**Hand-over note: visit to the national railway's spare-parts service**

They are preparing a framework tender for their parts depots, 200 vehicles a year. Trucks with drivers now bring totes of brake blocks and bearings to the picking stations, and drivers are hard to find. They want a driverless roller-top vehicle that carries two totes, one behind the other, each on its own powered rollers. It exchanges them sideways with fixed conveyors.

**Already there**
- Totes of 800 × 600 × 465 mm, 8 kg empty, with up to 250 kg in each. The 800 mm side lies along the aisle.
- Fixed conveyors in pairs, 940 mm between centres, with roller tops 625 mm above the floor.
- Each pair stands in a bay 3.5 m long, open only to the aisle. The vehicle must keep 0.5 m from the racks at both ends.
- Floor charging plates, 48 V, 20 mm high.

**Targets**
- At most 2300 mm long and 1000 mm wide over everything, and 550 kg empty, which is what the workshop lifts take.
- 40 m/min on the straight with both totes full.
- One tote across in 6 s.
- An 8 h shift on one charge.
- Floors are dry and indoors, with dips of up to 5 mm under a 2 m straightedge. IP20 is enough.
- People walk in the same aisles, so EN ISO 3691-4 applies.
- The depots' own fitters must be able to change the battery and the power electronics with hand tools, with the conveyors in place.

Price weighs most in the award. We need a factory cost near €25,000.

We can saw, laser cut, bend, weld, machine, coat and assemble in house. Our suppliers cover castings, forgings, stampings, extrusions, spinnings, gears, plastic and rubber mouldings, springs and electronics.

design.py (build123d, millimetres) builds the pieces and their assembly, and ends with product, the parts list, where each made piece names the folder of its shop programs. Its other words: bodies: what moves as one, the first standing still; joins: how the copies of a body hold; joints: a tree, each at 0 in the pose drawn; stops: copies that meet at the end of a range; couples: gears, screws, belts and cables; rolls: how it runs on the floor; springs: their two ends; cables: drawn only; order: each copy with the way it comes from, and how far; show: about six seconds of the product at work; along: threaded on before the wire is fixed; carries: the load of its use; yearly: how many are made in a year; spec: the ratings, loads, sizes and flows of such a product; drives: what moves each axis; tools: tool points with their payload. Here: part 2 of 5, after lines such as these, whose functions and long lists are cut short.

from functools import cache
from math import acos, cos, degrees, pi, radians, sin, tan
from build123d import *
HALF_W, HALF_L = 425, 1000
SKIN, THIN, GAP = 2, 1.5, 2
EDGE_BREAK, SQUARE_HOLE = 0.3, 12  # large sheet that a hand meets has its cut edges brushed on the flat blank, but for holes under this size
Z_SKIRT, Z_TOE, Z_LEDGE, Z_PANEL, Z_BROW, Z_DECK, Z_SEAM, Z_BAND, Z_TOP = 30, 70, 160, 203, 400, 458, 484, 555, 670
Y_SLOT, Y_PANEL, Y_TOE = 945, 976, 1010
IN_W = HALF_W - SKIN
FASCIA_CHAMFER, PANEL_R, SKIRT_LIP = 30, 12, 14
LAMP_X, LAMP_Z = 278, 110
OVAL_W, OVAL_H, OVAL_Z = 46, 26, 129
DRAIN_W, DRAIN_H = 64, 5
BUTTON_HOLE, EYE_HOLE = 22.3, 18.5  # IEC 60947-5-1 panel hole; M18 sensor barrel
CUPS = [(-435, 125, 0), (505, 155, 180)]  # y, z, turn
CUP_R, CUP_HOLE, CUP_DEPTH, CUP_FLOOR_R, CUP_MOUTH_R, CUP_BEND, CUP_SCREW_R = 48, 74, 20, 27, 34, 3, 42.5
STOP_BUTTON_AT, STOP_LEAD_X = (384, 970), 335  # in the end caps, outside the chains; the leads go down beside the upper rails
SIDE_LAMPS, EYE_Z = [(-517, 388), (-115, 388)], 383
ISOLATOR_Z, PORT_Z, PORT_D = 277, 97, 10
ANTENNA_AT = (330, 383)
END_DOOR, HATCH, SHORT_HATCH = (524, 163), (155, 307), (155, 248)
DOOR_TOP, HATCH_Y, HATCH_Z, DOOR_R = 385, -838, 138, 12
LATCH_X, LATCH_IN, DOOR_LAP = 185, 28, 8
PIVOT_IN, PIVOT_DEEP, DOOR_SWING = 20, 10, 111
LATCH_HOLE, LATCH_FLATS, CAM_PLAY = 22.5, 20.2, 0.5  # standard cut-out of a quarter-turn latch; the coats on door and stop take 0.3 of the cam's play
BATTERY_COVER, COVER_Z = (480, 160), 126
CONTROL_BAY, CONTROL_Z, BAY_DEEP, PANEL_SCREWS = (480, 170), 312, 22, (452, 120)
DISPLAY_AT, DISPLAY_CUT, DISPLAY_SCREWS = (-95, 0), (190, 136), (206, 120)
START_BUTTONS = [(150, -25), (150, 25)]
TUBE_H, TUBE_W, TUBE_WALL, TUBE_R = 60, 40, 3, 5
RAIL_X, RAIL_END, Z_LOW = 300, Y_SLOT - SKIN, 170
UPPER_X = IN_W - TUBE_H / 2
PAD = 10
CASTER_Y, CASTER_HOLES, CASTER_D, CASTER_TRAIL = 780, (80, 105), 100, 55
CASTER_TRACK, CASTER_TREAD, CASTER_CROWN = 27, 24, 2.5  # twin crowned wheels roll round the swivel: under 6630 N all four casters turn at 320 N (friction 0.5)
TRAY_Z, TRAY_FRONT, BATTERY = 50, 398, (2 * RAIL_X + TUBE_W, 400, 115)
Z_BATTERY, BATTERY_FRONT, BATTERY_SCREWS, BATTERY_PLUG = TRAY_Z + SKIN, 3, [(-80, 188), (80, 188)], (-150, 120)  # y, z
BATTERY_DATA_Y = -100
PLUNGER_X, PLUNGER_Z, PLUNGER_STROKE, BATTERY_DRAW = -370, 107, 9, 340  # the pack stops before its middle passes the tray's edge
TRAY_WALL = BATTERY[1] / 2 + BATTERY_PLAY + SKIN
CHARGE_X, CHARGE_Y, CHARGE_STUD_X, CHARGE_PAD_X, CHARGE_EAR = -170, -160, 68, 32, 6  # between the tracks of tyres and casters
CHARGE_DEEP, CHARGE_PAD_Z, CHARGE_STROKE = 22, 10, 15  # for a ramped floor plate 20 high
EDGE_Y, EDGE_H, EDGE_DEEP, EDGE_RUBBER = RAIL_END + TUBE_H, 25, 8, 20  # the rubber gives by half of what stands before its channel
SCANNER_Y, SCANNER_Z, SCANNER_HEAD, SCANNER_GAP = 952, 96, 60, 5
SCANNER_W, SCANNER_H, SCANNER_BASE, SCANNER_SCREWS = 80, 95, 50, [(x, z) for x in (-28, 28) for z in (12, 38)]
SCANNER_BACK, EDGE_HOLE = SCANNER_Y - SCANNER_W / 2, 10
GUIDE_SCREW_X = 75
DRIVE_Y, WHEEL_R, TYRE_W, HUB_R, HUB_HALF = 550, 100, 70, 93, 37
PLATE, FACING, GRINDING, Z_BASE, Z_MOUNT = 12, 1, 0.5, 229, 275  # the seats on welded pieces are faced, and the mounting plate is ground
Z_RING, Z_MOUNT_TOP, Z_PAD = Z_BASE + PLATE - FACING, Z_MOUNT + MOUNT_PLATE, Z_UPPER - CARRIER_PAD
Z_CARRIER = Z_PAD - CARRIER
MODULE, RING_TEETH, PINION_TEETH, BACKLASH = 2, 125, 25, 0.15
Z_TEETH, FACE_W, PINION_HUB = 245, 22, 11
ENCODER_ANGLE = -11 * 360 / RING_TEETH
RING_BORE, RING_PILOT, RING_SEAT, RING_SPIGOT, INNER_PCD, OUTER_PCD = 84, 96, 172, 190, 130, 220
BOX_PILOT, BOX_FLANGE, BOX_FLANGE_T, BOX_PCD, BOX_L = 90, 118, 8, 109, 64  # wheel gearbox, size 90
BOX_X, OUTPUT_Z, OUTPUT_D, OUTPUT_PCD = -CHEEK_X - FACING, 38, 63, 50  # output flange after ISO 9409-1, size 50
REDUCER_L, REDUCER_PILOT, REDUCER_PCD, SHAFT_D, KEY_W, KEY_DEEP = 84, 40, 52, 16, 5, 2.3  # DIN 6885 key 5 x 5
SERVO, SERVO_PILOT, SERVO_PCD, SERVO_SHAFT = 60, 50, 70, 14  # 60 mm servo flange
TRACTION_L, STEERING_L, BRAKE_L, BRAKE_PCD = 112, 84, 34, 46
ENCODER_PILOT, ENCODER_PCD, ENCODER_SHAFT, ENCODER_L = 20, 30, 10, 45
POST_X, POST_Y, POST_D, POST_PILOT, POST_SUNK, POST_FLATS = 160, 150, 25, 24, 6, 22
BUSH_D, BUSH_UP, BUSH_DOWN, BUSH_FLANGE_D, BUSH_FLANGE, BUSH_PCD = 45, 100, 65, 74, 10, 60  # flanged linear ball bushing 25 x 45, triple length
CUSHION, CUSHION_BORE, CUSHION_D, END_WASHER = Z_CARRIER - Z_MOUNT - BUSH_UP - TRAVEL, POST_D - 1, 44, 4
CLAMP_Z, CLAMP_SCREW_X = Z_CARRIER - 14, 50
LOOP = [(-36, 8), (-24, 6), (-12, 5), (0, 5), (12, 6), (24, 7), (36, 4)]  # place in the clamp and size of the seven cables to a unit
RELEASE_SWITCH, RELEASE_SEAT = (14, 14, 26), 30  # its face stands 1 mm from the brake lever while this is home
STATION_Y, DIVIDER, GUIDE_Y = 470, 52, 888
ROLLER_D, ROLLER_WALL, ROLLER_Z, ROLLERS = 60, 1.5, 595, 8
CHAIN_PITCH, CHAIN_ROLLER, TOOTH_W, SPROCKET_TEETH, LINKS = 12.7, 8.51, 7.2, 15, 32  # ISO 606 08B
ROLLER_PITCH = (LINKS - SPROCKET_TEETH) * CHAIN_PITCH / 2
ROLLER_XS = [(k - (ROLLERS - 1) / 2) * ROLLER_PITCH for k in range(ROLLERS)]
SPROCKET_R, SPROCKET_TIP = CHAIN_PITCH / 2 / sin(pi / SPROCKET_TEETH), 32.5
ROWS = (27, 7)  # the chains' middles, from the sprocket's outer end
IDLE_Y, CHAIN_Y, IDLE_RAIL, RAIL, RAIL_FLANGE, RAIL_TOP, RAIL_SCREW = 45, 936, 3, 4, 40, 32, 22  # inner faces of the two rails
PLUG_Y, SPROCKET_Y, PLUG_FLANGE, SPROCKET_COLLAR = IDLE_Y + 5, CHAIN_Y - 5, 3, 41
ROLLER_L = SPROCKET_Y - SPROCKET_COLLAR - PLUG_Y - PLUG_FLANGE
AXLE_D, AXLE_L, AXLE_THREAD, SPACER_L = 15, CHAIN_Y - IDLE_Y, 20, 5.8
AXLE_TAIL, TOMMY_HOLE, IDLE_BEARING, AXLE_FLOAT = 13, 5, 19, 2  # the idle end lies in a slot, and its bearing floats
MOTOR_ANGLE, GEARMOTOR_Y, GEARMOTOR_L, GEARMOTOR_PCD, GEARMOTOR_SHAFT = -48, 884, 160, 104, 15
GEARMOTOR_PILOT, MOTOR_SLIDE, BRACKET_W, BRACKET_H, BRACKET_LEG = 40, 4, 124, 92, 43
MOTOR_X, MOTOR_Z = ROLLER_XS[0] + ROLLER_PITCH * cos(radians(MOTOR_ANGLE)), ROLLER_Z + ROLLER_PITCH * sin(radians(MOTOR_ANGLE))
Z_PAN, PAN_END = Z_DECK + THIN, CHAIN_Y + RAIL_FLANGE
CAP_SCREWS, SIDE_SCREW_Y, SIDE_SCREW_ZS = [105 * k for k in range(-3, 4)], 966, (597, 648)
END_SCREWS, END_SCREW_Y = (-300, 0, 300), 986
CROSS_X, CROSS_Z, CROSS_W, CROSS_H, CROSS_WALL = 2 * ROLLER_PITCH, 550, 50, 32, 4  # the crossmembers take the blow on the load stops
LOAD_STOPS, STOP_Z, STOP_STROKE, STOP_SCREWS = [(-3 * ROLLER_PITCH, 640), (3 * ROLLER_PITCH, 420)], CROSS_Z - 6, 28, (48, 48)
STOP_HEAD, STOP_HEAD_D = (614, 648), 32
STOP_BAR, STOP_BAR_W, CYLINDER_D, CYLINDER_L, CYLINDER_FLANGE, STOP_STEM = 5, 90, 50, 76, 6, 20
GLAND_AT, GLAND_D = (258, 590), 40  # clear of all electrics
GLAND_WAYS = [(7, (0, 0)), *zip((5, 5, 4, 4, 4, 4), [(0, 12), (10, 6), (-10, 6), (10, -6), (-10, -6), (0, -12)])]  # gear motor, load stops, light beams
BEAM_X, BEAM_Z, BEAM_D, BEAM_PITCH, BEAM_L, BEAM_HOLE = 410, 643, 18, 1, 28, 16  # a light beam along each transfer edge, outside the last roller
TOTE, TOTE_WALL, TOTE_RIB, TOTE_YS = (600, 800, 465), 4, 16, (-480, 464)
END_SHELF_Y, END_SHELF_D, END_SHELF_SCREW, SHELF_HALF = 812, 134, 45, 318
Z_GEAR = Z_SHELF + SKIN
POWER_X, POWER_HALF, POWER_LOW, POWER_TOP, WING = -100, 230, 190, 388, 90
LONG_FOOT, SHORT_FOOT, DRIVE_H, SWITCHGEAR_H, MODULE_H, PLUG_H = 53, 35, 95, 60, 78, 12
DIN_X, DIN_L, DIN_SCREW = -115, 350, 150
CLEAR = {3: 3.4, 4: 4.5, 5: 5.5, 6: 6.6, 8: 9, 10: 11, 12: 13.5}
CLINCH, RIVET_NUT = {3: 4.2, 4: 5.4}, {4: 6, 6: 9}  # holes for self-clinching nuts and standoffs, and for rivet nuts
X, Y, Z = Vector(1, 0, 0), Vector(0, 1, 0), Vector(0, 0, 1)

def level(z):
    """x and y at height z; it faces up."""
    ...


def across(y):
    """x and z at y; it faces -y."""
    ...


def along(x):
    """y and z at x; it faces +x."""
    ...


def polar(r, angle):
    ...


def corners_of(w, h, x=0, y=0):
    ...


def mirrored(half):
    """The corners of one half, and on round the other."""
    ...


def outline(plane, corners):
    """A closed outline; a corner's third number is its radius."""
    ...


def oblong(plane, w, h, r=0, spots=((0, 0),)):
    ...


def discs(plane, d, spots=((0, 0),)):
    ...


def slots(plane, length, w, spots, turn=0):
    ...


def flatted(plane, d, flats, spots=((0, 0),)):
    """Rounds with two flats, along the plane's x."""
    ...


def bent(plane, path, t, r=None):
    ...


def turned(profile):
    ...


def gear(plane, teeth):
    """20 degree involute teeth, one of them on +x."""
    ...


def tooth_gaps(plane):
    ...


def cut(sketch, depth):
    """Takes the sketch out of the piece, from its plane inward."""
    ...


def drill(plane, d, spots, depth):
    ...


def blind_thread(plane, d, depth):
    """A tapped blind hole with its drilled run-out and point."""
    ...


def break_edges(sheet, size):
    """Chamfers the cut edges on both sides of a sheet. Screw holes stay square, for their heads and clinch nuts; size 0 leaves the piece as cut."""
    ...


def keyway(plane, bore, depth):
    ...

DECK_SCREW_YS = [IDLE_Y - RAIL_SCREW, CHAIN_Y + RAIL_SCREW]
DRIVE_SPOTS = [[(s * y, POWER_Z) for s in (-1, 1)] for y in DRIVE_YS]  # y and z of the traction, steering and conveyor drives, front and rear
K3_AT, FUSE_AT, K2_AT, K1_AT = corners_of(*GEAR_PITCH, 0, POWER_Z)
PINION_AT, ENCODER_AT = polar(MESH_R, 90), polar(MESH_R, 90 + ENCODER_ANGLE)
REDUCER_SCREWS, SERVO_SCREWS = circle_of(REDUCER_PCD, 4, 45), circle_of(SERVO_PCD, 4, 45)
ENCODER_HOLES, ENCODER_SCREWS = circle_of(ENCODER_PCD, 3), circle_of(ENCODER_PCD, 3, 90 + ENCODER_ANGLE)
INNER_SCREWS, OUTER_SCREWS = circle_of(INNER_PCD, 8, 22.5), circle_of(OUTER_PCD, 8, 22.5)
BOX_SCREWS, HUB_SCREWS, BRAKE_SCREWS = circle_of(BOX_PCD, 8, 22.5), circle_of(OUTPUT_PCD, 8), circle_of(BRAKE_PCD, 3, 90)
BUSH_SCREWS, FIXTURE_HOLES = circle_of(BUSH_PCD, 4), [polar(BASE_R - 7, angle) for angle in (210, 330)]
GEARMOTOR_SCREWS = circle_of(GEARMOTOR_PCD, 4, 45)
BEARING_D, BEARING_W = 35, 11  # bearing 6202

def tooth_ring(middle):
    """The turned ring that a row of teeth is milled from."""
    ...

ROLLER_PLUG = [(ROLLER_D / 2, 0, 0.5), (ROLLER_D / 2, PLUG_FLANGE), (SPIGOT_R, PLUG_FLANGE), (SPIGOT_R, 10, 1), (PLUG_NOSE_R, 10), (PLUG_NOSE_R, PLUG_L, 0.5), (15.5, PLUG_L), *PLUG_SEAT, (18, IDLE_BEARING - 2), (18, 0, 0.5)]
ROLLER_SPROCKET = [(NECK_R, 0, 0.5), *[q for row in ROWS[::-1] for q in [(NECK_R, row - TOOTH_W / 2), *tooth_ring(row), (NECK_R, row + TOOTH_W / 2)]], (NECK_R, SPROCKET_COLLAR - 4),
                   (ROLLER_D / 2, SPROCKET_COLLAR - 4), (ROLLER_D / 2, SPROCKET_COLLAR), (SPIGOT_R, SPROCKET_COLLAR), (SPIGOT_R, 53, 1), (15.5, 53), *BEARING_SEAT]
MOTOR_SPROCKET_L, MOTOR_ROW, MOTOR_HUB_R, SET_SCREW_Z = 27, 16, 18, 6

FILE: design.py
MOTOR_SPROCKET = [(GEARMOTOR_SHAFT / 2, 0, 0.5), (MOTOR_HUB_R, 0, 1), (MOTOR_HUB_R, MOTOR_ROW - TOOTH_W / 2), *tooth_ring(MOTOR_ROW), (MOTOR_HUB_R, MOTOR_ROW + TOOTH_W / 2),
                  (MOTOR_HUB_R, MOTOR_SPROCKET_L, 1), (GEARMOTOR_SHAFT / 2, MOTOR_SPROCKET_L, 0.5)]
AXLE_BAR, AXLE_SEATS = 16, (PLUG_Y - IDLE_Y + IDLE_BEARING + BEARING_W + AXLE_FLOAT, 17)
AXLE = [(0, -AXLE_TAIL), (AXLE_D / 2, -AXLE_TAIL, 0.8), (AXLE_D / 2, AXLE_SEATS[0]), (AXLE_BAR / 2, AXLE_SEATS[0]), (AXLE_BAR / 2, AXLE_L - AXLE_SEATS[1]), (AXLE_D / 2, AXLE_L - AXLE_SEATS[1]),
        (AXLE_D / 2, AXLE_L, 0.8), (0, AXLE_L)]
SPACER = [(AXLE_D / 2 + 0.1, 0), (10, 0), (10, SPACER_L), (AXLE_D / 2 + 0.1, SPACER_L)]


@cache
def make_roller_tube():
    with BuildPart() as p:
        extrude(discs(level(0), ROLLER_D), ROLLER_L)
        drill(level(ROLLER_L), ROLLER_D - 2 * ROLLER_WALL, [(0, 0)], ROLLER_L)
    return p.part


@cache
def make_roller_plug():
    with BuildPart() as p:
        revolve(turned(ROLLER_PLUG), Axis.Z)
    return p.part


@cache
def make_roller_sprocket():
    with BuildPart() as p:
        revolve(turned(ROLLER_SPROCKET), Axis.Z)
        cut(tooth_gaps(level(ROWS[0] + TOOTH_W / 2 + 1)), ROWS[0] + TOOTH_W / 2 + 1)
    return p.part


@cache
def make_motor_sprocket():
    with BuildPart() as p:
        revolve(turned(MOTOR_SPROCKET), Axis.Z)
        cut(tooth_gaps(level(MOTOR_ROW + TOOTH_W)), 2 * TOOTH_W)
        keyway(level(MOTOR_SPROCKET_L), GEARMOTOR_SHAFT, MOTOR_SPROCKET_L)
        drill(across(0), 6, [(0, SET_SCREW_Z)], MOTOR_HUB_R)
    return p.part


@cache
def make_roller_axle():
    with BuildPart() as p:
        revolve(turned(AXLE), Axis.Z)
        blind_thread(level(AXLE_L), 8, AXLE_THREAD)
        drill(across(-AXLE_D / 2), TOMMY_HOLE, [(0, TOMMY_HOLE - AXLE_TAIL)], AXLE_D)  # a pin holds it here while its screw is tightened
    return p.part


@cache
def make_axle_spacer():
    with BuildPart() as p:
        revolve(turned(SPACER), Axis.Z)
    return p.part


@cache
def make_motor_bracket():
    """Its origin is the gear motor's axis on its face. The legs lie below the chains; the first chain is tensioned in the slots."""
    with BuildPart() as p:
        extrude(bent(level(-BRACKET_H / 2), mirrored([(-BRACKET_W / 2, CHAIN_Y - GEARMOTOR_Y), (-BRACKET_W / 2, 0)]), RAIL), BRACKET_LEG)
        extrude(oblong(across(0), BRACKET_W - 6 * RAIL, BRACKET_H, 6), -RAIL)
        cut(slots(across(0), GEARMOTOR_PILOT + 1 + MOTOR_SLIDE, GEARMOTOR_PILOT + 1, [(0, 0)], MOTOR_ANGLE), RAIL)
        cut(slots(across(0), CLEAR[6] + MOTOR_SLIDE, CLEAR[6], GEARMOTOR_SCREWS, MOTOR_ANGLE), RAIL)
    return p.part


RAIL_HIGH, RAIL_LOW, WINDOW_Z = Z_TOP - THIN - ROLLER_Z, Z_PAN - ROLLER_Z, -80


def rail(t, windows, cap_screws, beam_thread):
    """Its origin is on the web's inner face, level with the rollers' axes."""
    with BuildPart() as p:
        extrude(bent(along(0), [(RAIL_TOP, RAIL_HIGH), (0, RAIL_HIGH), (0, RAIL_LOW), (RAIL_FLANGE, RAIL_LOW)], t), IN_W, both=True)
        for s in (-1, 1):
            cut(oblong(across(0), 160, 24, 2, [(s * (CAP_SCREWS[-1] + 110), RAIL_HIGH)]), RAIL_FLANGE)  # lets the driver down to the deck screws
            cut(oblong(across(0), 16, 24, 2, [(s * IN_W, RAIL_LOW)]), RAIL_FLANGE)  # clears the pan's bend
        cut(oblong(across(0), 140, 70, 15, [(x, WINDOW_Z) for x in windows]), t)
        drill(level(RAIL_HIGH), 4, [(x, RAIL_SCREW) for x in cap_screws], t)
        drill(across(0), beam_thread, [(s * BEAM_X, BEAM_Z - ROLLER_Z) for s in (-1, 1)], t)
        drill(level(RAIL_LOW + t), CLEAR[6] + 1, [(s * UPPER_X, RAIL_SCREW) for s in (-1, 1)], t)
    return p.part


@cache
def make_conveyor_rail():
    motor_z = MOTOR_Z - ROLLER_Z
    with BuildPart() as p:
        add(rail(RAIL, (-95, 95, 325), CAP_SCREWS, 4))
        drill(across(0), CLEAR[8], [(x, 0) for x in ROLLER_XS], RAIL)
        drill(across(0), 2 * SPROCKET_TIP + 5, [(MOTOR_X, motor_z)], RAIL)  # the motor's sprocket and screws go in through these
        drill(across(0), 12, [(MOTOR_X + x, motor_z + z) for x, z in GEARMOTOR_SCREWS], RAIL)
    return p.part


@cache
def make_idle_rail():
    with BuildPart() as p:
        add(rail(IDLE_RAIL, (-325, -95, 95, 325), CAP_SCREWS[::3], BEAM_D))
        cut(slots(across(0), 2 * RAIL_HIGH, AXLE_D + 0.4, [(x, RAIL_HIGH - AXLE_D / 2) for x in ROLLER_XS], 90), AXLE_TAIL + 2)  # the axles drop in
    return p.part


def cross_section(plane, x=0, z=0, play=0):
    w, h = CROSS_W / 2 + play, CROSS_H + 2 * play
    return bent(plane, mirrored([(w, play - h), (w, play)]), CROSS_WALL + 2 * play, CROSS_WALL - play).moved(Pos(x, 0, z))


@cache
def make_conveyor_crossmember():
    with BuildPart() as p:
        extrude(cross_section(across(0)), -AXLE_L)
        drill(level(0), EYE_HOLE, [(0, STATION_Y - IDLE_Y)], CROSS_WALL)
    return p.part


@cache
def make_chain_guard():
    axes, motor = ROLLER_Z - Z_PAN, MOTOR_Z - Z_PAN
    with BuildPart() as p:
        extrude(bent(along(0), [(-24, 0), (0, 0), (0, axes - 8)], THIN), IN_W - 4, both=True)
        drill(across(-6), ROLLER_D + 6, [(x, axes) for x in ROLLER_XS], 6)
        cut(oblong(across(-6), 96, 96, 10, [(MOTOR_X, motor)]), 6)
        cut(oblong(across(-6), BRACKET_W + 2, BRACKET_LEG + 4, 2, [(MOTOR_X, motor + (BRACKET_LEG - BRACKET_H) / 2)]), 6)
        cut(oblong(across(-6), 32, 60, spots=[(MOTOR_X + 32, motor + 48)]), 6)
        for s in (-1, 1):
            cut(cross_section(across(-6), s * CROSS_X, CROSS_Z - Z_PAN, 0.5), 6)
    return p.part


@cache
def make_deck_pan(edge=EDGE_BREAK):
    high = Z_SEAM - 1 - Z_DECK
    with BuildPart() as p:
        extrude(bent(across(GAP / 2), [(-HALF_W, high), (-HALF_W, 0), (HALF_W, 0), (HALF_W, high)], THIN), GAP / 2 - PAN_END)
        for x in (-HALF_W, HALF_W - THIN):
            extrude(outline(along(x), [(PAN_END, 5), (HALF_L - SKIN, 5), (HALF_L - SKIN, high), (PAN_END, high)]), THIN)
        drill(level(THIN), CLEAR[6] + 2, [(s * UPPER_X, y) for s in (-1, 1) for y in DECK_SCREW_YS], THIN)
        drill(level(THIN), GLAND_D + 0.5, [GLAND_AT], THIN)
        break_edges(p.part, edge)
    return p.part


@cache
def make_left_band(edge=EDGE_BREAK):
    """The strip under the rollers, with half of the divider's end. Its outer face is x = 0."""
    high, tab, end = Z_BAND - Z_SEAM - 1, Z_TOP - Z_SEAM - 1, HALF_L - SKIN
    relief = high - 3 * SKIN
    with BuildPart() as p:
        extrude(outline(along(0), [(GAP / 2, 0), (end, 0), (end, high), (GUIDE_Y, high), (GUIDE_Y, relief), (DIVIDER, relief), (DIVIDER, tab, 5), (GAP / 2, tab)]), -SKIN)
        extrude(bent(across(DIVIDER + SKIN), [(0, relief - 1), (0, high), (-SKIRT_LIP, high)], SKIN), DIVIDER + 2 * SKIN - GUIDE_Y)
        break_edges(p.part, edge)
    return p.part


@cache
def make_right_band(edge=EDGE_BREAK):
    with BuildPart() as p:
        add(make_left_band(edge))
        mirror(about=Plane.YZ, mode=Mode.REPLACE)
    return p.part


@cache
def make_stop_bracket():
    """A channel from the crossmember to the band; x points outward."""
    inner, outer = CROSS_X + CROSS_W / 2 - LOAD_STOPS[1][0], IN_W - LOAD_STOPS[1][0]
    with BuildPart() as p:
        extrude(bent(along(inner), mirrored([(STOP_BAR_W / 2, CROSS_Z - CROSS_H - STOP_Z), (STOP_BAR_W / 2, 0)]), STOP_BAR), outer - inner)
        drill(level(0), CYLINDER_D + 0.6, [(0, 0)], STOP_BAR)
        drill(level(0), 6, corners_of(*STOP_SCREWS), STOP_BAR)
    return p.part


@cache
def make_end_plate(edge=EDGE_BREAK):
    """Its origin is the middle of its lower front edge."""
    side, band, top = HALF_W - THIN, Z_BAND - Z_DECK, Z_TOP - THIN - Z_DECK
    with BuildPart() as p:
        extrude(bent(along(0), [(PAN_END + 1 - HALF_L, 0), (0, 0), (0, band)], SKIN), HALF_W, both=True)
        extrude(oblong(across(0), 2 * side - 5 * SKIN, top - band, spots=[(0, (top + band) / 2)]), SKIN)
        extrude(bent(level(band + SKIN), mirrored([(side, -52), (side, 0)]), SKIN), top - band - 2 * SKIN)
        drill(along(HALF_W), CLEAR[4], [(SIDE_SCREW_Y - HALF_L, z - Z_DECK) for z in SIDE_SCREW_ZS], 2 * HALF_W)
        cut(oblong(across(-DRAIN_H), DRAIN_W, 2 * DRAIN_H), DRAIN_H)
        drill(level(SKIN), CLEAR[4] + 1, [(x, END_SCREW_Y - HALF_L) for x in END_SCREWS], SKIN)
        drill(level(SKIN), EDGE_HOLE, [(s * STOP_LEAD_X, END_SCREW_Y - HALF_L) for s in (-1, 1)], SKIN)
        break_edges(p.part, edge)
    return p.part


BEAM_HOLES = [(s * BEAM_X, BEAM_Z - Z_TOP) for s in (-1, 1)]


def roller_arches(plane):
    """Openings for the rollers in a guide; the plane's y is measured from the caps' top."""
    return slots(plane, 200, ROLLER_D + 6, [(x, ROLLER_Z - Z_TOP + ROLLER_D / 2 + 3 - 100) for x in ROLLER_XS], 90)


@cache
def make_end_cap(edge=EDGE_BREAK):
    """Its origin is the middle of its upper front edge."""
    deep, low = HALF_L - GUIDE_Y, Z_BAND + 1 - Z_TOP
    with BuildPart() as p:
        extrude(bent(along(0), [(0, 0), (-deep, 0), (-deep, low + 10)], THIN), HALF_W - 4, both=True)
        extrude(bent(across(-2 * SKIN), mirrored([(HALF_W, low), (HALF_W, 0)]), THIN), deep - 2 * SKIN - 4)
        cut(roller_arches(across(-deep)), THIN)
        drill(across(-deep), BEAM_HOLE, BEAM_HOLES, THIN)
        drill(level(0), CLEAR[4] + 0.7, [(x, CHAIN_Y + RAIL_SCREW - HALF_L) for x in CAP_SCREWS], THIN)
        drill(level(0), BUTTON_HOLE, [(s * STOP_BUTTON_AT[0], STOP_BUTTON_AT[1] - HALF_L) for s in (-1, 1)], THIN)
        drill(along(HALF_W), CLEAR[4] + 0.7, [(SIDE_SCREW_Y - HALF_L, z - Z_TOP) for z in SIDE_SCREW_ZS], 2 * HALF_W)
        break_edges(p.part, edge)
    return p.part


DIVIDER_SCREWS = [(x, s * (IDLE_Y - RAIL_SCREW)) for x in CAP_SCREWS[::3] for s in (-1, 1)]


@cache
def make_divider_cap(edge=EDGE_BREAK):
    with BuildPart() as p:
        extrude(bent(along(0), mirrored([(DIVIDER, ROLLER_Z - 5 - Z_TOP), (DIVIDER, 0)]), THIN), IN_W - 0.5, both=True)
        cut(roller_arches(across(-DIVIDER)), 2 * DIVIDER)
        drill(across(-DIVIDER), BEAM_HOLE, BEAM_HOLES, 2 * DIVIDER)
        drill(level(0), CLEAR[4] + 1, DIVIDER_SCREWS, THIN)
        break_edges(p.part, edge)
    return p.part


# ======================================================================== standard parts
CAP_HEAD = {3: 5.5, 4: 7, 5: 8.5, 6: 10, 8: 13, 10: 16, 12: 18}
BUTTON_HEAD = {3: 5.7, 4: 7.6, 5: 9.5, 6: 10.5}
KEY_SIZE = {3: 2.5, 4: 3, 5: 4, 6: 5, 8: 6, 10: 8, 12: 10}


def hexagon(plane, flats):
    with BuildSketch(plane) as s:
        RegularPolygon(flats / 2, 6, major_radius=False)
    return s.sketch


@cache
def revolved(*profile):
    with BuildPart() as p:
        revolve(turned(profile), Axis.Z)
    return p.part


def make_ring(bore, outside, high):
    return revolved((bore / 2, 0), (outside / 2, 0), (outside / 2, high), (bore / 2, high))


@cache
def make_cap_screw(d, length):
    with BuildPart() as p:
        revolve(turned([(0, -length), (d / 2, -length, 0.4), (d / 2, 0), (CAP_HEAD[d] / 2, 0), (CAP_HEAD[d] / 2, d, d / 10), (0, d)]), Axis.Z)
        cut(hexagon(level(d), KEY_SIZE[d]), 0.55 * d)
    return p.part


@cache
def make_button_screw(d, length):
    r, high = BUTTON_HEAD[d] / 2, 0.55 * d
    with BuildPart() as p:
        revolve(outline(Plane.XZ, [(0, -length), (d / 2, -length), (d / 2, 0), (r, 0), (r, 0.15 * high), (0.7 * r, 0.75 * high, r / 2), (0.42 * r, high), (0, high)]), Axis.Z)
        cut(hexagon(level(high), 0.6 * d), 0.6 * high)
    return p.part


@cache
def make_countersunk_screw(d, head, length):
    with BuildPart() as p:
        revolve(turned([(0, -length), (d / 2, -length, 0.4), (d / 2, (d - head) / 2), (head / 2, 0), (0, 0)]), Axis.Z)
        cut(hexagon(level(0), 0.6 * d), 0.4 * d)
    return p.part


@cache
def make_set_screw(d, length):
    with BuildPart() as p:
        revolve(turned([(0, -length), (d / 2, -length, 0.5), (d / 2, 0), (0, 0)]), Axis.Z)
        cut(hexagon(level(0), d / 2), d / 2)
    return p.part


@cache
def make_nut(d, flats, high, collar=0):
    with BuildPart() as p:
        extrude(hexagon(level(0), flats), high)
        if collar:
            extrude(discs(level(high), flats - 2), collar)
        drill(level(high + collar), d, [(0, 0)], high + collar)
    return p.part


def make_clinch_nut(d, body, high):
    return revolved((d / 2, -0.9), (CLINCH[d] / 2, -0.9), (CLINCH[d] / 2, 0), (body / 2, 0), (body / 2, high), (d / 2, high))


def make_rivet_nut(d, length):  # as set; its flush head and the bulge behind the wall are left out
    return revolved((d / 2, -length), (RIVET_NUT[d] / 2, -length, 0.4), (RIVET_NUT[d] / 2, 0), (d / 2 + 0.3, 0), (d / 2 + 0.3, -TUBE_WALL), (d / 2, -TUBE_WALL))


def make_stud(d, length):
    return revolved((0, 0), (d / 2, 0), (d / 2, length, 0.4), (0, length))


def make_inner_ring(bore, outside, wide):
    return make_ring(bore, bore + 0.32 * (outside - bore), wide)


def make_outer_ring(bore, outside, wide):
    inside = (bore + 0.32 * (outside - bore)) / 2 + 0.05
    land = outside / 2 - 0.16 * (outside - bore)
    return revolved((inside, 0.3), (land, 0.3), (land, 0), (outside / 2, 0), (outside / 2, wide), (land, wide), (land, wide - 0.3), (inside, wide - 0.3))


# ======================================================================== bought units of the running gear
@cache
def make_slewing_outer_ring():
    low, high, race = Z_TEETH - Z_RING, Z_MOUNT - Z_RING, 85.1
    with BuildPart() as p:
        extrude(gear(level(low), RING_TEETH), FACE_W)
        extrude(discs(level(low + FACE_W), OUTER_PCD + 22), high - low - FACE_W)
        extrude(discs(level(high), RING_SPIGOT - 0.5), 3)
        revolve(turned([(0, 0), (race, 0), (race, 12), (race + 6, 18), (race, 24), (race, high + 3), (0, high + 3)]), Axis.Z, mode=Mode.SUBTRACT)
        drill(level(high), 10, OUTER_SCREWS, 20)
    return p.part


@cache
def make_slewing_inner_ring():
    with BuildPart() as p:
        revolve(turned([(RING_BORE / 2, -4), (RING_PILOT / 2, -4, 0.5), (RING_PILOT / 2, 0), (85, 0), (85, 12.05), (90.95, 18), (85, 23.95), (85, 30), (RING_BORE / 2, 30)]), Axis.Z)
        drill(level(30), CLEAR[8], INNER_SCREWS, 30)
        drill(level(30), 15, INNER_SCREWS, 9)
    return p.part


@cache
def make_reducer_housing():
    """z = 0 is its mounting face, and the output points up."""
    with BuildPart() as p:
        extrude(discs(level(0), REDUCER_PILOT), 3)
        extrude(discs(level(0), SERVO), -58)
        extrude(oblong(level(-58), SERVO, SERVO, 4), 58 - REDUCER_L)
        revolve(turned([(0, 3), (10.05, 3), (10.05, -18), (24, -18), (24, -48), (13.05, -48), (13.05, 4 - REDUCER_L), (SERVO_PILOT / 2, 4 - REDUCER_L), (SERVO_PILOT / 2, -REDUCER_L), (0, -REDUCER_L)]), Axis.Z, mode=Mode.SUBTRACT)
        drill(level(0), 5, REDUCER_SCREWS, 12)
        drill(level(14 - REDUCER_L), 5, SERVO_SCREWS, 14)
    return p.part


@cache
def make_reducer_output():
    with BuildPart() as p:
        revolve(turned([(0, -32), (23, -32), (23, -18.1), (10, -18.1), (10, 5), (SHAFT_D / 2, 5), (SHAFT_D / 2, 35, 0.5), (0, 35)]), Axis.Z)
        extrude(oblong(level(8), 5, KEY_W, spots=[(SHAFT_D / 2 - 0.5, 0)]), 25)
        drill(level(35), 5, [(0, 0)], 14)
    return p.part


@cache
def make_reducer_input(length, nose):
    socket = 31 - length
    with BuildPart() as p:
        revolve(turned([(0, nose - 0.1), (15, nose - 0.1), (15, nose - 15.9), (13, nose - 15.9), (13, 6 - length), (SERVO_SHAFT / 2, 6 - length), (SERVO_SHAFT / 2, socket), (0, socket)]), Axis.Z)
        keyway(level(socket), SERVO_SHAFT, 25)
    return p.part


@cache
def make_gearbox_housing():
    """z = 0 is its mounting face, and the output points up; the wheel runs on its taper roller bearings."""
    nose, bore = OUTPUT_Z - 6, OUTPUT_D / 2 + 0.05
    with BuildPart() as p:
        revolve(turned([(0, nose), (BOX_PILOT / 2, nose, 2), (BOX_PILOT / 2, BOX_FLANGE_T), (BOX_FLANGE / 2, BOX_FLANGE_T), (BOX_FLANGE / 2, 0), (BOX_PILOT / 2, 0), (BOX_PILOT / 2, -12),
                        (BOX_PILOT / 2 - 1, -13), (BOX_PILOT / 2 - 1, 20 - BOX_L, 2), (0, 20 - BOX_L)]), Axis.Z)
        extrude(oblong(level(-BOX_L), SERVO, SERVO, 4), 20)
        revolve(turned([(0, nose), (bore, nose), (bore, 14), (38, 14), (38, -16), (13.05, -16), (13.05, 4 - BOX_L), (SERVO_PILOT / 2, 4 - BOX_L), (SERVO_PILOT / 2, -BOX_L), (0, -BOX_L)]), Axis.Z, mode=Mode.SUBTRACT)
        drill(level(BOX_FLANGE_T), CLEAR[5], BOX_SCREWS, BOX_FLANGE_T)
        drill(level(14 - BOX_L), 5, SERVO_SCREWS, 14)
    return p.part


@cache
def make_gearbox_output():
    with BuildPart() as p:
        revolve(turned([(0, 0), (37, 0), (37, 13.9), (OUTPUT_D / 2, 13.9), (OUTPUT_D / 2, OUTPUT_Z, 0.5), (0, OUTPUT_Z)]), Axis.Z)
        drill(level(OUTPUT_Z), 6, HUB_SCREWS, 12)
    return p.part


@cache
def make_linear_bushing():
    """z = 0 is its flange's seat."""
    bore = POST_D / 2 + 0.02
    with BuildPart() as p:
        revolve(turned([(bore, -BUSH_DOWN), (BUSH_D / 2, -BUSH_DOWN, 1), (BUSH_D / 2, -BUSH_FLANGE), (BUSH_FLANGE_D / 2, -BUSH_FLANGE), (BUSH_FLANGE_D / 2, 0), (BUSH_D / 2, 0), (BUSH_D / 2, BUSH_UP, 1), (bore, BUSH_UP)]), Axis.Z)
        drill(level(0), CLEAR[6], BUSH_SCREWS, BUSH_FLANGE)
        drill(level(6 - BUSH_FLANGE), CAP_HEAD[6] + 1, BUSH_SCREWS, 6)
    return p.part


def make_cushion():
    return revolved((CUSHION_BORE / 2, 0, 1), (CUSHION_D / 2, 0), (CUSHION_D / 2, CUSHION), (CUSHION_BORE / 2, CUSHION, 1))


TAIL = (8, 7)  # the brake's end of the traction motor's shaft, and its flats


def servo_plugs(length):
    return [-26, 18 - length]


@cache
def make_servo_stator(length, tail=False):
    """z = 0 is its flange, and the plugs look along +x."""
    with BuildPart() as p:
        extrude(discs(level(0), SERVO_PILOT), 3)
        extrude(oblong(level(0), SERVO, SERVO, 4), -length)
        cut(oblong(level(-7), 22, 22, 5, corners_of(SERVO + 1, SERVO + 1)), length)
        extrude(oblong(along(SERVO / 2), 34, 22, 3, [(0, z) for z in servo_plugs(length)]), 16)
        drill(level(0), CLEAR[5], SERVO_SCREWS, 7)
        revolve(turned([(0, 3), (7.05, 3), (7.05, -16), (17, -16), (17, 30 - length), (4.05, 30 - length), (4.05, (0 if tail else 10) - length), (0, (0 if tail else 10) - length)]), Axis.Z, mode=Mode.SUBTRACT)
        if tail:
            drill(level(10 - length), 4, BRAKE_SCREWS, 10)
    return p.part


@cache
def make_servo_rotor(length, tail=False):
    end = (-12 if tail else 11) - length
    with BuildPart() as p:
        revolve(turned([(0, 30), (SERVO_SHAFT / 2, 30, 0.5), (SERVO_SHAFT / 2, -16.1), (16.5, -16.1), (16.5, 30.1 - length), (4, 30.1 - length), (4, end), (0, end)]), Axis.Z)
        extrude(oblong(level(8), 5, KEY_W, spots=[(SERVO_SHAFT / 2 - 0.5, 0)]), 20)
        if tail:
            cut(oblong(level(-length), TAIL[0], 2, spots=[(0, s * (TAIL[1] / 2 + 1)) for s in (-1, 1)]), 12)
    return p.part


@cache
def make_brake_body():
    with BuildPart() as p:
        revolve(turned([(19, 0), (28, 0), (28, -BRAKE_L, 1.5), (0, -BRAKE_L), (0, -14), (9, -14), (9, -8.1), (19, -8.1), (19, -3.9), (9, -3.9), (9, 0)]), Axis.Z)
        revolve(turned([(0, -BRAKE_L), (5.05, -BRAKE_L), (5.05, 6 - BRAKE_L), (8.5, 6 - BRAKE_L), (8.5, 10 - BRAKE_L), (0, 10 - BRAKE_L)]), Axis.Z, mode=Mode.SUBTRACT)
        extrude(oblong(level(-12), RELEASE_SWITCH[0], 8, spots=[(0, 4 - RELEASE_SEAT)]), -20)  # the release switch's seat
        drill(level(0), CLEAR[4], BRAKE_SCREWS, BRAKE_L)
    return p.part


@cache
def make_release_switch():
    """Both its contacts are closed only while the lever is home."""
    wide, high, length = RELEASE_SWITCH
    with BuildPart() as p:
        extrude(oblong(level(-BRAKE_L - 4), wide, high, 2, [(0, -RELEASE_SEAT - high / 2)]), length)
    return p.part


@cache
def make_brake_lever():
    """A quarter turn lifts the armature, and the vehicle can be pushed; it is reached through the side hatch."""
    with BuildPart() as p:
        revolve(turned([(0, 9.9), (8, 9.9), (8, 6.1), (5, 6.1), (5, -0.1), (9, -0.1), (9, -9), (0, -9)]), Axis.Z)
        extrude(slots(level(-5), 62, 14, [(0, -24)], 90), -4)
    return p.part


@cache
def make_brake_disc():
    with BuildPart() as p:
        revolve(turned([(0, -1), (8, -1), (8, -4), (18.5, -4), (18.5, -8), (8, -8), (8, -11), (0, -11)]), Axis.Z)
        cut(flatted(level(-1), *TAIL), 10)
    return p.part


@cache
def make_encoder_case():
    with BuildPart() as p:
        revolve(turned([(0, -ENCODER_L), (19, -ENCODER_L, 2), (19, 0), (ENCODER_PILOT / 2, 0), (ENCODER_PILOT / 2, 5), (5.05, 5), (5.05, -10), (8.5, -10), (8.5, -15), (0, -15)]), Axis.Z)
        drill(level(0), 3, ENCODER_HOLES, 7)
    return p.part

@cache
def make_encoder_shaft():
    with BuildPart() as p:
        revolve(turned([(0, -14.9), (8, -14.9), (8, -10.1), (ENCODER_SHAFT / 2, -10.1), (ENCODER_SHAFT / 2, 33, 0.5), (0, 33)]), Axis.Z)
        cut(oblong(level(33), 2, 10, spots=[(ENCODER_SHAFT / 2 + 0.5, 0)]), 20)
    return p.part


def make_limit_switch():
    return revolved((0, 0), (6, 0, 0.5), (6, 40), (4.5, 40), (4.5, 46), (0, 46))


@cache
def make_cable_clamp():
    with BuildPart() as p:
        extrude(oblong(level(0), 2 * CLAMP_SCREW_X + 16, 20, 3), -24)
        drill(level(0), CLEAR[5], [(s * CLAMP_SCREW_X, 0) for s in (-1, 1)], 24)
        for x, d in LOOP:
            drill(across(-10), d, [(x, CLAMP_Z - Z_CARRIER)], 20)
    return p.part


Z_CASTER = Z_LOW - PAD


@cache
def make_caster_plate():
    with BuildPart() as p:
        extrude(oblong(level(Z_CASTER), 105, 135, 10), -6)
        revolve(turned([(0, Z_CASTER - 6), (42, Z_CASTER - 6), (42, Z_CASTER - 14), (10, Z_CASTER - 14), (10, Z_CASTER - 26), (20, Z_CASTER - 26), (20, Z_CASTER - 30), (0, Z_CASTER - 30)]), Axis.Z)
        drill(level(Z_CASTER), CLEAR[10], corners_of(*CASTER_HOLES), 6)
    return p.part


@cache
def make_caster_fork():
    top, axle, inside = Z_CASTER - 14.05, CASTER_D / 2, CASTER_TRACK - 1
    with BuildPart() as p:
        extrude(discs(level(top), 84), -11.9)
        for x in (-inside - 5, inside):
            extrude(outline(along(x), [(-20, top - 6), (30, top - 6), (CASTER_TRAIL + 24, axle - 18, 14), (CASTER_TRAIL - 14, axle - 18, 14)]), 5)
        extrude(discs(along(0), 15, [(CASTER_TRAIL, axle)]), inside + 5, both=True)
        extrude(discs(along(0), 24, [(CASTER_TRAIL, axle)]), 1, both=True)  # the spacer between the wheels
        drill(level(top), 20.1, [(0, 0)], 12)
    return p.part


@cache
def make_caster_wheel():
    r, hub, half = CASTER_D / 2, CASTER_TRACK / 2 - 1.05, CASTER_TREAD / 2
    side = [(r - 14, half), (r - 14, 7), (18, 7), (18, hub), (7.55, hub)]
    with BuildPart() as p:
        with BuildSketch(Plane.XZ):
            with BuildLine():
                tread = ThreePointArc((r - CASTER_CROWN, -half), (r, 0), (r - CASTER_CROWN, half))
                Polyline(tread @ 1, *side, *[(x, -z) for x, z in side[::-1]], tread @ 0)
            make_face()
        revolve(axis=Axis.Z)
    return p.part


# ======================================================================== bought units of the conveyors
@cache
def make_chain():
    """A loop round two sprockets, at the origin and one roller pitch along x."""
    step, run = 360 / SPROCKET_TEETH, LINKS // 2 - SPROCKET_TEETH // 2
    pins = [(k * CHAIN_PITCH, SPROCKET_R) for k in range(run)]
    pins += [(ROLLER_PITCH + x, y) for x, y in (polar(SPROCKET_R, 90 - step / 2 - k * step) for k in range(SPROCKET_TEETH // 2))]
    pins += [(ROLLER_PITCH - k * CHAIN_PITCH, -SPROCKET_R) for k in range(run)]
    pins += [polar(SPROCKET_R, 270 - step / 2 - k * step) for k in range(SPROCKET_TEETH // 2)]
    with BuildPart() as p:
        for first, z in ((0, 3.9), (1, 5.5)):  # inner and outer links
            with BuildSketch(level(z), level(-z - 1.5)):
                for k in range(first, LINKS, 2):
                    a, b = Vector(*pins[k]), Vector(*pins[(k + 1) % LINKS])
                    SlotCenterPoint((a + b) / 2, b, 11)
            extrude(amount=1.5)
        extrude(discs(level(0), CHAIN_ROLLER - 0.1, pins), 4, both=True)
        extrude(discs(level(0), 4.45, pins), 8.3, both=True)
    return p.part


@cache
def make_gearmotor_case():
    with BuildPart() as p:
        extrude(oblong(level(0), 90, 90, 8), -64)
        extrude(discs(level(-64), 86), -56)
        extrude(discs(level(-120), 70), 120 - GEARMOTOR_L)
        extrude(discs(level(0), GEARMOTOR_PILOT), 4)
        revolve(turned([(0, 4), (7.55, 4), (7.55, -20), (20, -20), (20, -30), (0, -30)]), Axis.Z, mode=Mode.SUBTRACT)
        drill(level(0), 6, GEARMOTOR_SCREWS, 16)
    return p.part


@cache
def make_gearmotor_shaft():
    with BuildPart() as p:
        revolve(turned([(0, -29.9), (19.5, -29.9), (19.5, -20.1), (GEARMOTOR_SHAFT / 2, -20.1), (GEARMOTOR_SHAFT / 2, 36, 0.5), (0, 36)]), Axis.Z)
        extrude(oblong(level(9), 5, KEY_W, spots=[(GEARMOTOR_SHAFT / 2 - 0.5, 0)]), 25)
    return p.part


@cache
def make_stop_cylinder():
    nose, bore = STOP_HEAD[0] - STOP_STROKE - 2 - STOP_Z, STOP_STEM / 2 + 0.05
    with BuildPart() as p:
        extrude(oblong(level(0), STOP_SCREWS[0] + 16, STOP_SCREWS[1] + 16, 8), CYLINDER_FLANGE)
        extrude(discs(level(0), CYLINDER_D), -CYLINDER_L)
        extrude(discs(level(0), 2 * STOP_STEM), nose)
        revolve(turned([(0, nose), (bore, nose), (bore, -20), (16, -20), (16, -40 - STOP_STROKE), (0, -40 - STOP_STROKE)]), Axis.Z, mode=Mode.SUBTRACT)
        drill(level(CYLINDER_FLANGE), CLEAR[6], corners_of(*STOP_SCREWS), CYLINDER_FLANGE)
    return p.part


STEM_TOP = STOP_HEAD[1] - 4 - STOP_Z


def make_stop_plunger():
    return revolved((0, -40), (15.9, -40), (15.9, -20), (STOP_STEM / 2, -20), (STOP_STEM / 2, STEM_TOP), (0, STEM_TOP))


def make_stop_head():
    low, high = (z - STOP_Z for z in STOP_HEAD)
    return revolved((0, STEM_TOP), (STOP_STEM / 2, STEM_TOP), (STOP_STEM / 2, low), (STOP_HEAD_D / 2, low), (STOP_HEAD_D / 2, high, 3), (0, high))


@cache
def make_gland():
    """Its split insert closes round the cables after their plugs have gone through."""
    with BuildPart() as p:
        extrude(discs(level(0), GLAND_D), -12)
        extrude(hexagon(level(0), 46), 6)
        extrude(discs(level(6), 44), 16)
        for d, centre in GLAND_WAYS:
            drill(level(22), d, [centre], 34)
    return p.part


def make_reflector():
    return revolved((0, -8), (2, -8, 0.4), (2, 0), (10, 0), (10, 6, 1), (0, 6))


def make_cable_sleeve(length=TUBE_H):
    return revolved((3, 2), (7, 2, 0.5), (7, 0), (EDGE_HOLE / 2 + 0.15, 0), (EDGE_HOLE / 2 + 0.15, -length, 1), (3, -length))


@cache
def make_tote():
    w, length, h = TOTE
    ribs = [h - TOTE_WALL / 2, h - 44, h - 180, h - 314, TOTE_WALL / 2]
    with BuildPart() as p:
        extrude(oblong(level(0), w, length, 6), h)
        cut(oblong(level(h), w - 2 * (TOTE_RIB + TOTE_WALL), length - 2 * (TOTE_RIB + TOTE_WALL), 10), h - 6)
        with BuildSketch(Plane.XZ.offset(length / 2), Plane(origin=(0, length / 2, 0), x_dir=-X, z_dir=Y)):  # ends
            with Locations((0, h / 2)):
                Rectangle(w - 2 * (TOTE_RIB + TOTE_WALL), h)
            with Locations(*[(0, z) for z in ribs[:3] + ribs[4:]]):
                Rectangle(w, TOTE_WALL, mode=Mode.SUBTRACT)
            for s in (-1, 1):
                with Locations((s * 215, h / 2)):
                    Rectangle(TOTE_WALL, h, mode=Mode.SUBTRACT)
                with Locations((s * 188, ribs[3])):
                    Rectangle(224, TOTE_WALL, mode=Mode.SUBTRACT)
                Polygon((s * 60, h), (s * 65, h), (s * 87, 0), (s * 82, 0), align=None, mode=Mode.SUBTRACT)
        extrude(amount=-TOTE_RIB, mode=Mode.SUBTRACT)
        with BuildSketch(Plane.YZ.offset(w / 2), Plane(origin=(-w / 2, 0, 0), x_dir=-Y, z_dir=-X)):  # sides
            with Locations((0, h / 2)):
                Rectangle(length - 2 * (TOTE_RIB + TOTE_WALL), h)
                with GridLocations(120, 0, 6, 1):
                    Rectangle(TOTE_WALL, h, mode=Mode.SUBTRACT)
            with Locations(*[(0, z) for z in ribs]):
                Rectangle(length, TOTE_WALL, mode=Mode.SUBTRACT)
        extrude(amount=-TOTE_RIB, mode=Mode.SUBTRACT)
    return p.part


# ======================================================================== bought fittings and electrics
BARREL = 32


def make_panel_device(head, high, edge, barrel=22, length=BARREL):
    """A lamp, button or sensor with a threaded barrel; z = 0 is the panel's face."""
    return revolved((0, -length), (barrel / 2, -length, 1), (barrel / 2, 0), (head / 2, 0), (head / 2, high, edge), (0, high))


def make_stop_button_body():
    return revolved((0, -BARREL), (11, -BARREL, 1), (11, 0), (15, 0), (15, 9, 1), (8, 9), (8, 2), (0, 2))


def make_stop_button_head():
    return revolved((0, 2), (8, 2), (8, 13), (20, 13, 1), (20, 21, 2), (12, 24), (0, 25))


@cache
def make_isolator_plate():
    with BuildPart() as p:
        extrude(oblong(level(0), 86, 72, 6), 4)
        extrude(discs(level(0), 22), -16)
        drill(level(4), 8, [(0, 0)], 20)
    return p.part


@cache
def make_isolator_knob():
    with BuildPart() as p:
        extrude(discs(level(4), 8), -20)
        extrude(discs(level(-16), 14), -2)
        extrude(discs(level(4), 36), 5)
        extrude(oblong(level(9), 10, 36, 4), 8)
    return p.part


@cache
def make_isolator_switch():
    with BuildPart() as p:
        extrude(oblong(level(0), 64, 56, 5), -38)
        drill(level(0), 22, [(0, 0)], 18)
    return p.part


@cache
def make_display():
    with BuildPart() as p:
        extrude(oblong(level(0), DISPLAY_SCREWS[0] + 14, DISPLAY_CUT[1] + 16, 6), 5)
        cut(oblong(level(5), 155, 88, 1), 1)
        extrude(oblong(level(0), *DISPLAY_CUT, 3), -34)
        drill(level(5), CLEAR[4], corners_of(*DISPLAY_SCREWS), 5)
    return p.part


@cache
def make_latch_case():
    with BuildPart() as p:
        extrude(oblong(level(0), 88, 27, 5), 3)
        extrude(oblong(level(3), 10, 21, 3, [(s * 36, 0) for s in (-1, 1)]), 4)
        extrude(flatted(level(0), 22, LATCH_FLATS - 0.2), -18)
        drill(level(3), 10.1, [(0, 0)], 21)
    return p.part


@cache
def make_latch_lever():
    with BuildPart() as p:
        extrude(oblong(level(3.05), 56, 16, 4), 4)
        extrude(discs(level(3.05), 10), -21.1)
        extrude(oblong(level(-18.05), 7, 7), -3)
    return p.part


@cache
def make_latch_cam(reach):
    """reach: from its axis to the opening's edge."""
    nose = -2 * SKIN - CAM_PLAY
    with BuildPart() as p:
        extrude(outline(along(0), [(-9, -18.05), (-9, -21.05), (reach + 6, -21.05, 3), (reach + 6, nose), (reach - 6, nose), (reach - 6, -18.05)]), 8, both=True)
        chamfer(p.edges().filter_by(Axis.Y).group_by(Axis.Z)[-1], 1.5)
        cut(oblong(level(-18.05), 7, 7), 3)
    return p.part


@cache
def make_hinge_pin_leaf():
    with BuildPart() as p:
        extrude(oblong(along(1), 18, 14, spots=[(0, PIVOT_DEEP - SKIN - 7)]), 16)
        extrude(discs(along(1), 10), -5)
        extrude(discs(along(0), 6), -34)
    return p.part


@cache
def make_hinge_eye_leaf():
    with BuildPart() as p:
        extrude(oblong(along(-4), 16, 14, spots=[(0, PIVOT_DEEP - SKIN - 7)]), -18)
        drill(along(-4), 6.1, [(0, 0)], 18)
    return p.part


@cache
def make_hinge_nut():
    """A lock nut on disc springs, which press the leaves together."""
    with BuildPart() as p:
        extrude(discs(level(0), 12), 3)
        extrude(hexagon(level(3), 10), 6)
        drill(level(9), 6, [(0, 0)], 9)
    return p.part


@cache
def make_oval_window():
    """The scanner's status lights show through it."""
    with BuildPart() as p:
        extrude(slots(level(0), OVAL_W - 0.4, OVAL_H - 0.4, [(0, 0)]), -SKIN)
        extrude(slots(level(-SKIN), OVAL_W + 10, OVAL_H + 10, [(0, 0)]), -1.2)
    return p.part


@cache
def make_safety_edge():
    half = [(4, 10.5), (EDGE_DEEP - 1.5, 10.5), (EDGE_DEEP - 1.5, 8.3), (EDGE_DEEP, 8.3), (EDGE_DEEP, 17), (EDGE_DEEP + EDGE_RUBBER, 17, 8)]
    with BuildPart() as p:
        extrude(outline(along(0), half + [(c[0], -c[1], *c[2:]) for c in half[::-1]]), IN_W - 1, both=True)
    return p.part


@cache
def make_scanner():
    """Its head stands in the slot, and its status lights behind the oval window."""
    with BuildPart() as p:
        extrude(oblong(level(0), SCANNER_W, SCANNER_W, 6), SCANNER_BASE)
        revolve(outline(Plane.XZ, [(0, 0), (SCANNER_HEAD / 2, 0), (SCANNER_HEAD / 2, SCANNER_H, 3), (0, SCANNER_H)]), Axis.Z)
        drill(across(-SCANNER_W / 2), 5, SCANNER_SCREWS, 9)
    return p.part


@cache
def make_guide_sensor():
    with BuildPart() as p:
        extrude(oblong(level(0), 180, 30, 3), 22)
        drill(level(22), CLEAR[4], [(s * GUIDE_SCREW_X, 0) for s in (-1, 1)], 22)
    return p.part


@cache
def make_battery():
    """A drawer pack; its front plate, with handle, plug, data socket and socket for a hand charger, is screwed to the lower rail."""
    length, wide, high = BATTERY
    back, face, top = along(-length / 2), along(-length / 2 - BATTERY_FRONT), BATTERY_SCREWS[0][1] + 12 - Z_BATTERY
    with BuildPart() as p:
        extrude(oblong(level(0), length, wide), high)
        extrude(oblong(back, wide, top, 4, [(0, top / 2)]), -BATTERY_FRONT)
        extrude(oblong(face, 56, 24, 3, [(BATTERY_PLUG[0], BATTERY_PLUG[1] - Z_BATTERY)]), -10)
        extrude(discs(face, 16, [(BATTERY_DATA_Y, BATTERY_PLUG[1] - Z_BATTERY)]), -10)
        extrude(oblong(face, 38, 18, 3, [(-BATTERY_PLUG[0], BATTERY_PLUG[1] - Z_BATTERY)]), -10)
        extrude(oblong(face, 130, 14, 5, [(0, high / 2)]), -40)
        cut(oblong(face, 106, 14, spots=[(0, high / 2)]), 28)
        cut(oblong(along(PLUNGER_X + 3 + BATTERY_DRAW), 10, 8, spots=[(wide / 2, PLUNGER_Z - Z_BATTERY)]), BATTERY_DRAW)  # the plunger's groove
        drill(back, CLEAR[6] + 2, [(y, z - Z_BATTERY) for y, z in BATTERY_SCREWS], BATTERY_FRONT)
    return p.part


@cache
def make_plunger_body():
    with BuildPart() as p:
        extrude(discs(level(0), 12), 10)
        extrude(hexagon(level(10), 17), 12)
        revolve(turned([(0, 0), (3.05, 0), (3.05, 6), (4.5, 6), (4.5, 10 + PLUNGER_STROKE), (3.05, 10 + PLUNGER_STROKE), (3.05, 22), (0, 22)]), Axis.Z, mode=Mode.SUBTRACT)
    return p.part


def make_plunger_pin():
    return revolved((0, -9), (3, -9, 0.5), (3, 6), (4.4, 6), (4.4, 10), (3, 10), (3, 22.2), (7, 22.2), (7, 30), (10, 32), (10, 36, 1), (0, 36))


PAD_SIZE, PAD_LIP = (40, 36), 2


@cache
def make_charging_block():
    poles = [(s * CHARGE_PAD_X, 0) for s in (-1, 1)]
    with BuildPart() as p:
        extrude(oblong(level(0), 2 * CHARGE_STUD_X + 16, 50, 5), -CHARGE_EAR)
        extrude(oblong(level(0), 116, 50, 5), -CHARGE_DEEP)
        cut(oblong(level(2 * PAD_LIP + CHARGE_STROKE - CHARGE_DEEP), PAD_SIZE[0] + 7, PAD_SIZE[1] + 7, 4, poles), PAD_LIP + CHARGE_STROKE)
        cut(oblong(level(PAD_LIP - CHARGE_DEEP), PAD_SIZE[0] + 0.2, PAD_SIZE[1] + 0.2, spots=poles), PAD_LIP)
        drill(level(0), CLEAR[5], [(s * CHARGE_STUD_X, 0) for s in (-1, 1)], CHARGE_EAR)
    return p.part


@cache
def make_charging_pad():
    """z = 0 is its face, which is ramped at both ends."""
    high, half = TRAY_Z - CHARGE_DEEP + PAD_LIP - CHARGE_PAD_Z, PAD_SIZE[1] / 2
    with BuildPart() as p:
        extrude(outline(along(0), mirrored([(half, high), (half, 3), (half - 8, 0)])), PAD_SIZE[0] / 2, both=True)
        extrude(oblong(level(high), PAD_SIZE[0] + 6, PAD_SIZE[1] + 6, 4), PAD_LIP)
    return p.part


def plugs(piece, wide, top):
    """A keyed plug in its socket wherever a cable ends on top of this piece."""
    ends = [(cable["d"], mark[1]) for cable in cables for mark in (cable["through"][0], cable["through"][-1])]
    local = {(d, *[round(v, 1) for v in spot(place.inverse(), *end)]) for place in AT[piece] for d, end in ends}
    for d, x, y, z in sorted(local):
        if z == top and abs(x) < wide / 2 and abs(y) < LONG_FOOT:
            extrude(outline(level(top), [(x + dx, y + dy) for s in [d / 2 + 2] for dx, dy in ((-s, -s), (s, -s), (s, s - 2), (s - 2, s), (-s, s))]), -PLUG_H - 1)


@cache
def make_footed_unit(piece, wide, foot, high, fins=0):
    """A drive, contactor or fuse holder on a foot with two screws."""
    with BuildPart() as p:
        extrude(oblong(level(0), wide, 2 * foot + 14, 3), 3)
        extrude(oblong(level(0), wide, 2 * foot - 14, 2), high - PLUG_H)
        plugs(piece, wide, high)
        if fins:
            cut(oblong(along(wide / 2), 2 * foot, 4, spots=[(0, 10 + 7 * k) for k in range(fins)]), 8)
        drill(level(3), CLEAR[4], [(0, s * foot) for s in (-1, 1)], 3)
    return p.part


@cache
def make_din_rail():  # EN 60715, 35 x 7.5
    with BuildPart() as p:
        extrude(outline(along(0), mirrored([(13.5, 0), (13.5, 6.5), (17.5, 6.5), (17.5, 7.5), (12.5, 7.5), (12.5, 1)])), DIN_L / 2, both=True)
        drill(level(1), CLEAR[4], [(s * DIN_SCREW, 0) for s in (-1, 1)], 1)
    return p.part


@cache
def make_rail_module(piece, wide, across_rail=100):  # clips on EN 60715 rail
    with BuildPart() as p:
        extrude(outline(along(0), mirrored([(17.5, 7.5), (17.5, 6.5), (14, 6.5), (14, 4), (across_rail / 2, 4), (across_rail / 2, MODULE_H - PLUG_H, 2)])), wide / 2, both=True)
        plugs(piece, wide, MODULE_H)
    return p.part


# ======================================================================== where each copy stands
def at(x, y, z, up=Z, right=None):
    """A place whose own z points along up."""
    return Location(Plane((x, y, z), right or (Y if abs(up.X) > 0.5 else X), up))


def each(frames, *places):
    return [frame * place for frame in frames for place in places]


def on(spots, z=0):
    return [Pos(x, y, z) for x, y in spots]


FLIP, TURN = Rot(180, 0, 0), Rot(0, 0, 180)
ENDS, SIDES = [TURN, Location()], [Location(), TURN]  # front and rear; switch side and door side
BOTH = (-1, 1)
UNITS = each(ENDS, Pos(0, DRIVE_Y, 0))
WHEELS = each(UNITS, at(0, 0, WHEEL_R, X, Z))
TRACTION, STEERING = each(WHEELS, Pos(0, 0, BOX_X) * Rot(0, 0, 90)), each(UNITS, at(*PINION_AT, Z_BASE, Z, Y))
TRACTION_MOTORS, STEERING_MOTORS = each(TRACTION, Pos(0, 0, -BOX_L)), each(UNITS, Pos(*PINION_AT, Z_BASE - REDUCER_L))
BRAKES = each(TRACTION_MOTORS, Pos(0, 0, -TRACTION_L))
ENCODERS = each(UNITS, Pos(*ENCODER_AT, Z_BASE) * Rot(0, 0, 90 + ENCODER_ANGLE))
CASTERS = on(corners_of(2 * RAIL_X, 2 * CASTER_Y))
ROLLER_AXES = each(ENDS, *[at(x, 0, ROLLER_Z, Y) for x in ROLLER_XS])
BEARINGS = each(ROLLER_AXES, Pos(0, 0, PLUG_Y + IDLE_BEARING), Pos(0, 0, SPROCKET_Y - BEARING_W - 1))
GEARMOTORS = each(ENDS, at(MOTOR_X, GEARMOTOR_Y, MOTOR_Z, Y))
TOOTH = 360 / SPROCKET_TEETH
MOTOR_TURN = 90 + TOOTH / 2 + MOTOR_ANGLE
MOTOR_SPROCKETS = each(ENDS, at(MOTOR_X, SPROCKET_Y - ROWS[0] + MOTOR_ROW, MOTOR_Z, -Y) * Rot(0, 0, MOTOR_TURN))
STOPS = each(ENDS, *[Pos(x, y, STOP_Z) * Rot(0, 0, 180 * (x < 0)) for x, y in LOAD_STOPS])
PHOTOCELLS = each(ENDS, *on([(s * CROSS_X, STATION_Y) for s in BOTH], CROSS_Z))
END_DOORS = each(ENDS, at(0, Y_PANEL, DOOR_TOP, Y))
HATCHES, SHORT_HATCHES = each(SIDES, at(HALF_W, HATCH_Y, HATCH_Z, X, -Z)), each(SIDES, at(HALF_W, -HATCH_Y, HATCH_Z, X, Z))
COVER, BAY = TURN * at(HALF_W, 0, COVER_Z, X, -Y), TURN * at(HALF_W - BAY_DEEP, 0, CONTROL_Z, X, -Y)
PANEL = BAY * Pos(0, 0, SKIN)
DOORS = [(place, END_DOOR, (-LATCH_X, LATCH_X)) for place in END_DOORS] + [(place, HATCH, (0,)) for place in HATCHES] + [(place, SHORT_HATCH, (0,)) for place in SHORT_HATCHES]
HINGES = [place * Pos(s * size[0] / 2, PIVOT_IN, -PIVOT_DEEP) * Rot(0, 0, 90 - 90 * s) for place, size, _ in DOORS for s in BOTH]
DOOR_LATCHES = [place * Pos(x, size[1] - LATCH_IN, 0) for place, size, xs in DOORS for x in xs]
LATCHES = DOOR_LATCHES + [COVER * Pos(s * LATCH_X, 0, 0) for s in BOTH]
CUP_PLACES = each(SIDES, *[at(HALF_W, y, z, X) * Rot(0, 0, turn) for y, z, turn in CUPS])
STOP_BUTTONS = each(ENDS, *[Pos(s * STOP_BUTTON_AT[0], STOP_BUTTON_AT[1], Z_TOP) for s in BOTH])
RESET_BUTTONS = each(CUP_PLACES, Pos(0, 0, THIN - CUP_DEPTH))
LAMPS = each(ENDS, *[at(s * LAMP_X, HALF_L, LAMP_Z, Y) for s in BOTH])
SPOTS = [at(HALF_W, y, z, X) for y, z in SIDE_LAMPS]
EYES = each(ENDS, *[at(s * HALF_W, STATION_Y, EYE_Z, s * X) for s in BOTH])
ISOLATOR, ANTENNA = [at(HALF_W, 0, ISOLATOR_Z, X)], [TURN * at(HALF_W, *ANTENNA_AT, X)]
PORT, PLUNGER = [at(HALF_W, 0, PORT_Z, X)], [at(PLUNGER_X, TRAY_WALL, PLUNGER_Z, Y)]
COLLECTOR, GLANDS = [Pos(CHARGE_X, CHARGE_Y, TRAY_Z)], each(ENDS, Pos(*GLAND_AT, Z_PAN))
PANEL_BUTTONS, DISPLAY = each([PANEL], *on(START_BUTTONS)), [PANEL * Pos(*DISPLAY_AT)]
END_SHELVES = each(ENDS, Pos(0, END_SHELF_Y, Z_GEAR))
on_panel = lambda spots, turn=0: [at(POWER_X, y, z, -X, -Y) * Rot(0, 0, turn) for y, z in spots]
SCREWED_UNITS = {"Traction drive": on_panel(DRIVE_SPOTS[0]), "Steering drive": on_panel(DRIVE_SPOTS[1]), "Conveyor drive": on_panel(DRIVE_SPOTS[2]),
                 "Contactor": on_panel([K1_AT, K2_AT, K3_AT], 90), "Main fuse": on_panel([FUSE_AT], 90)}
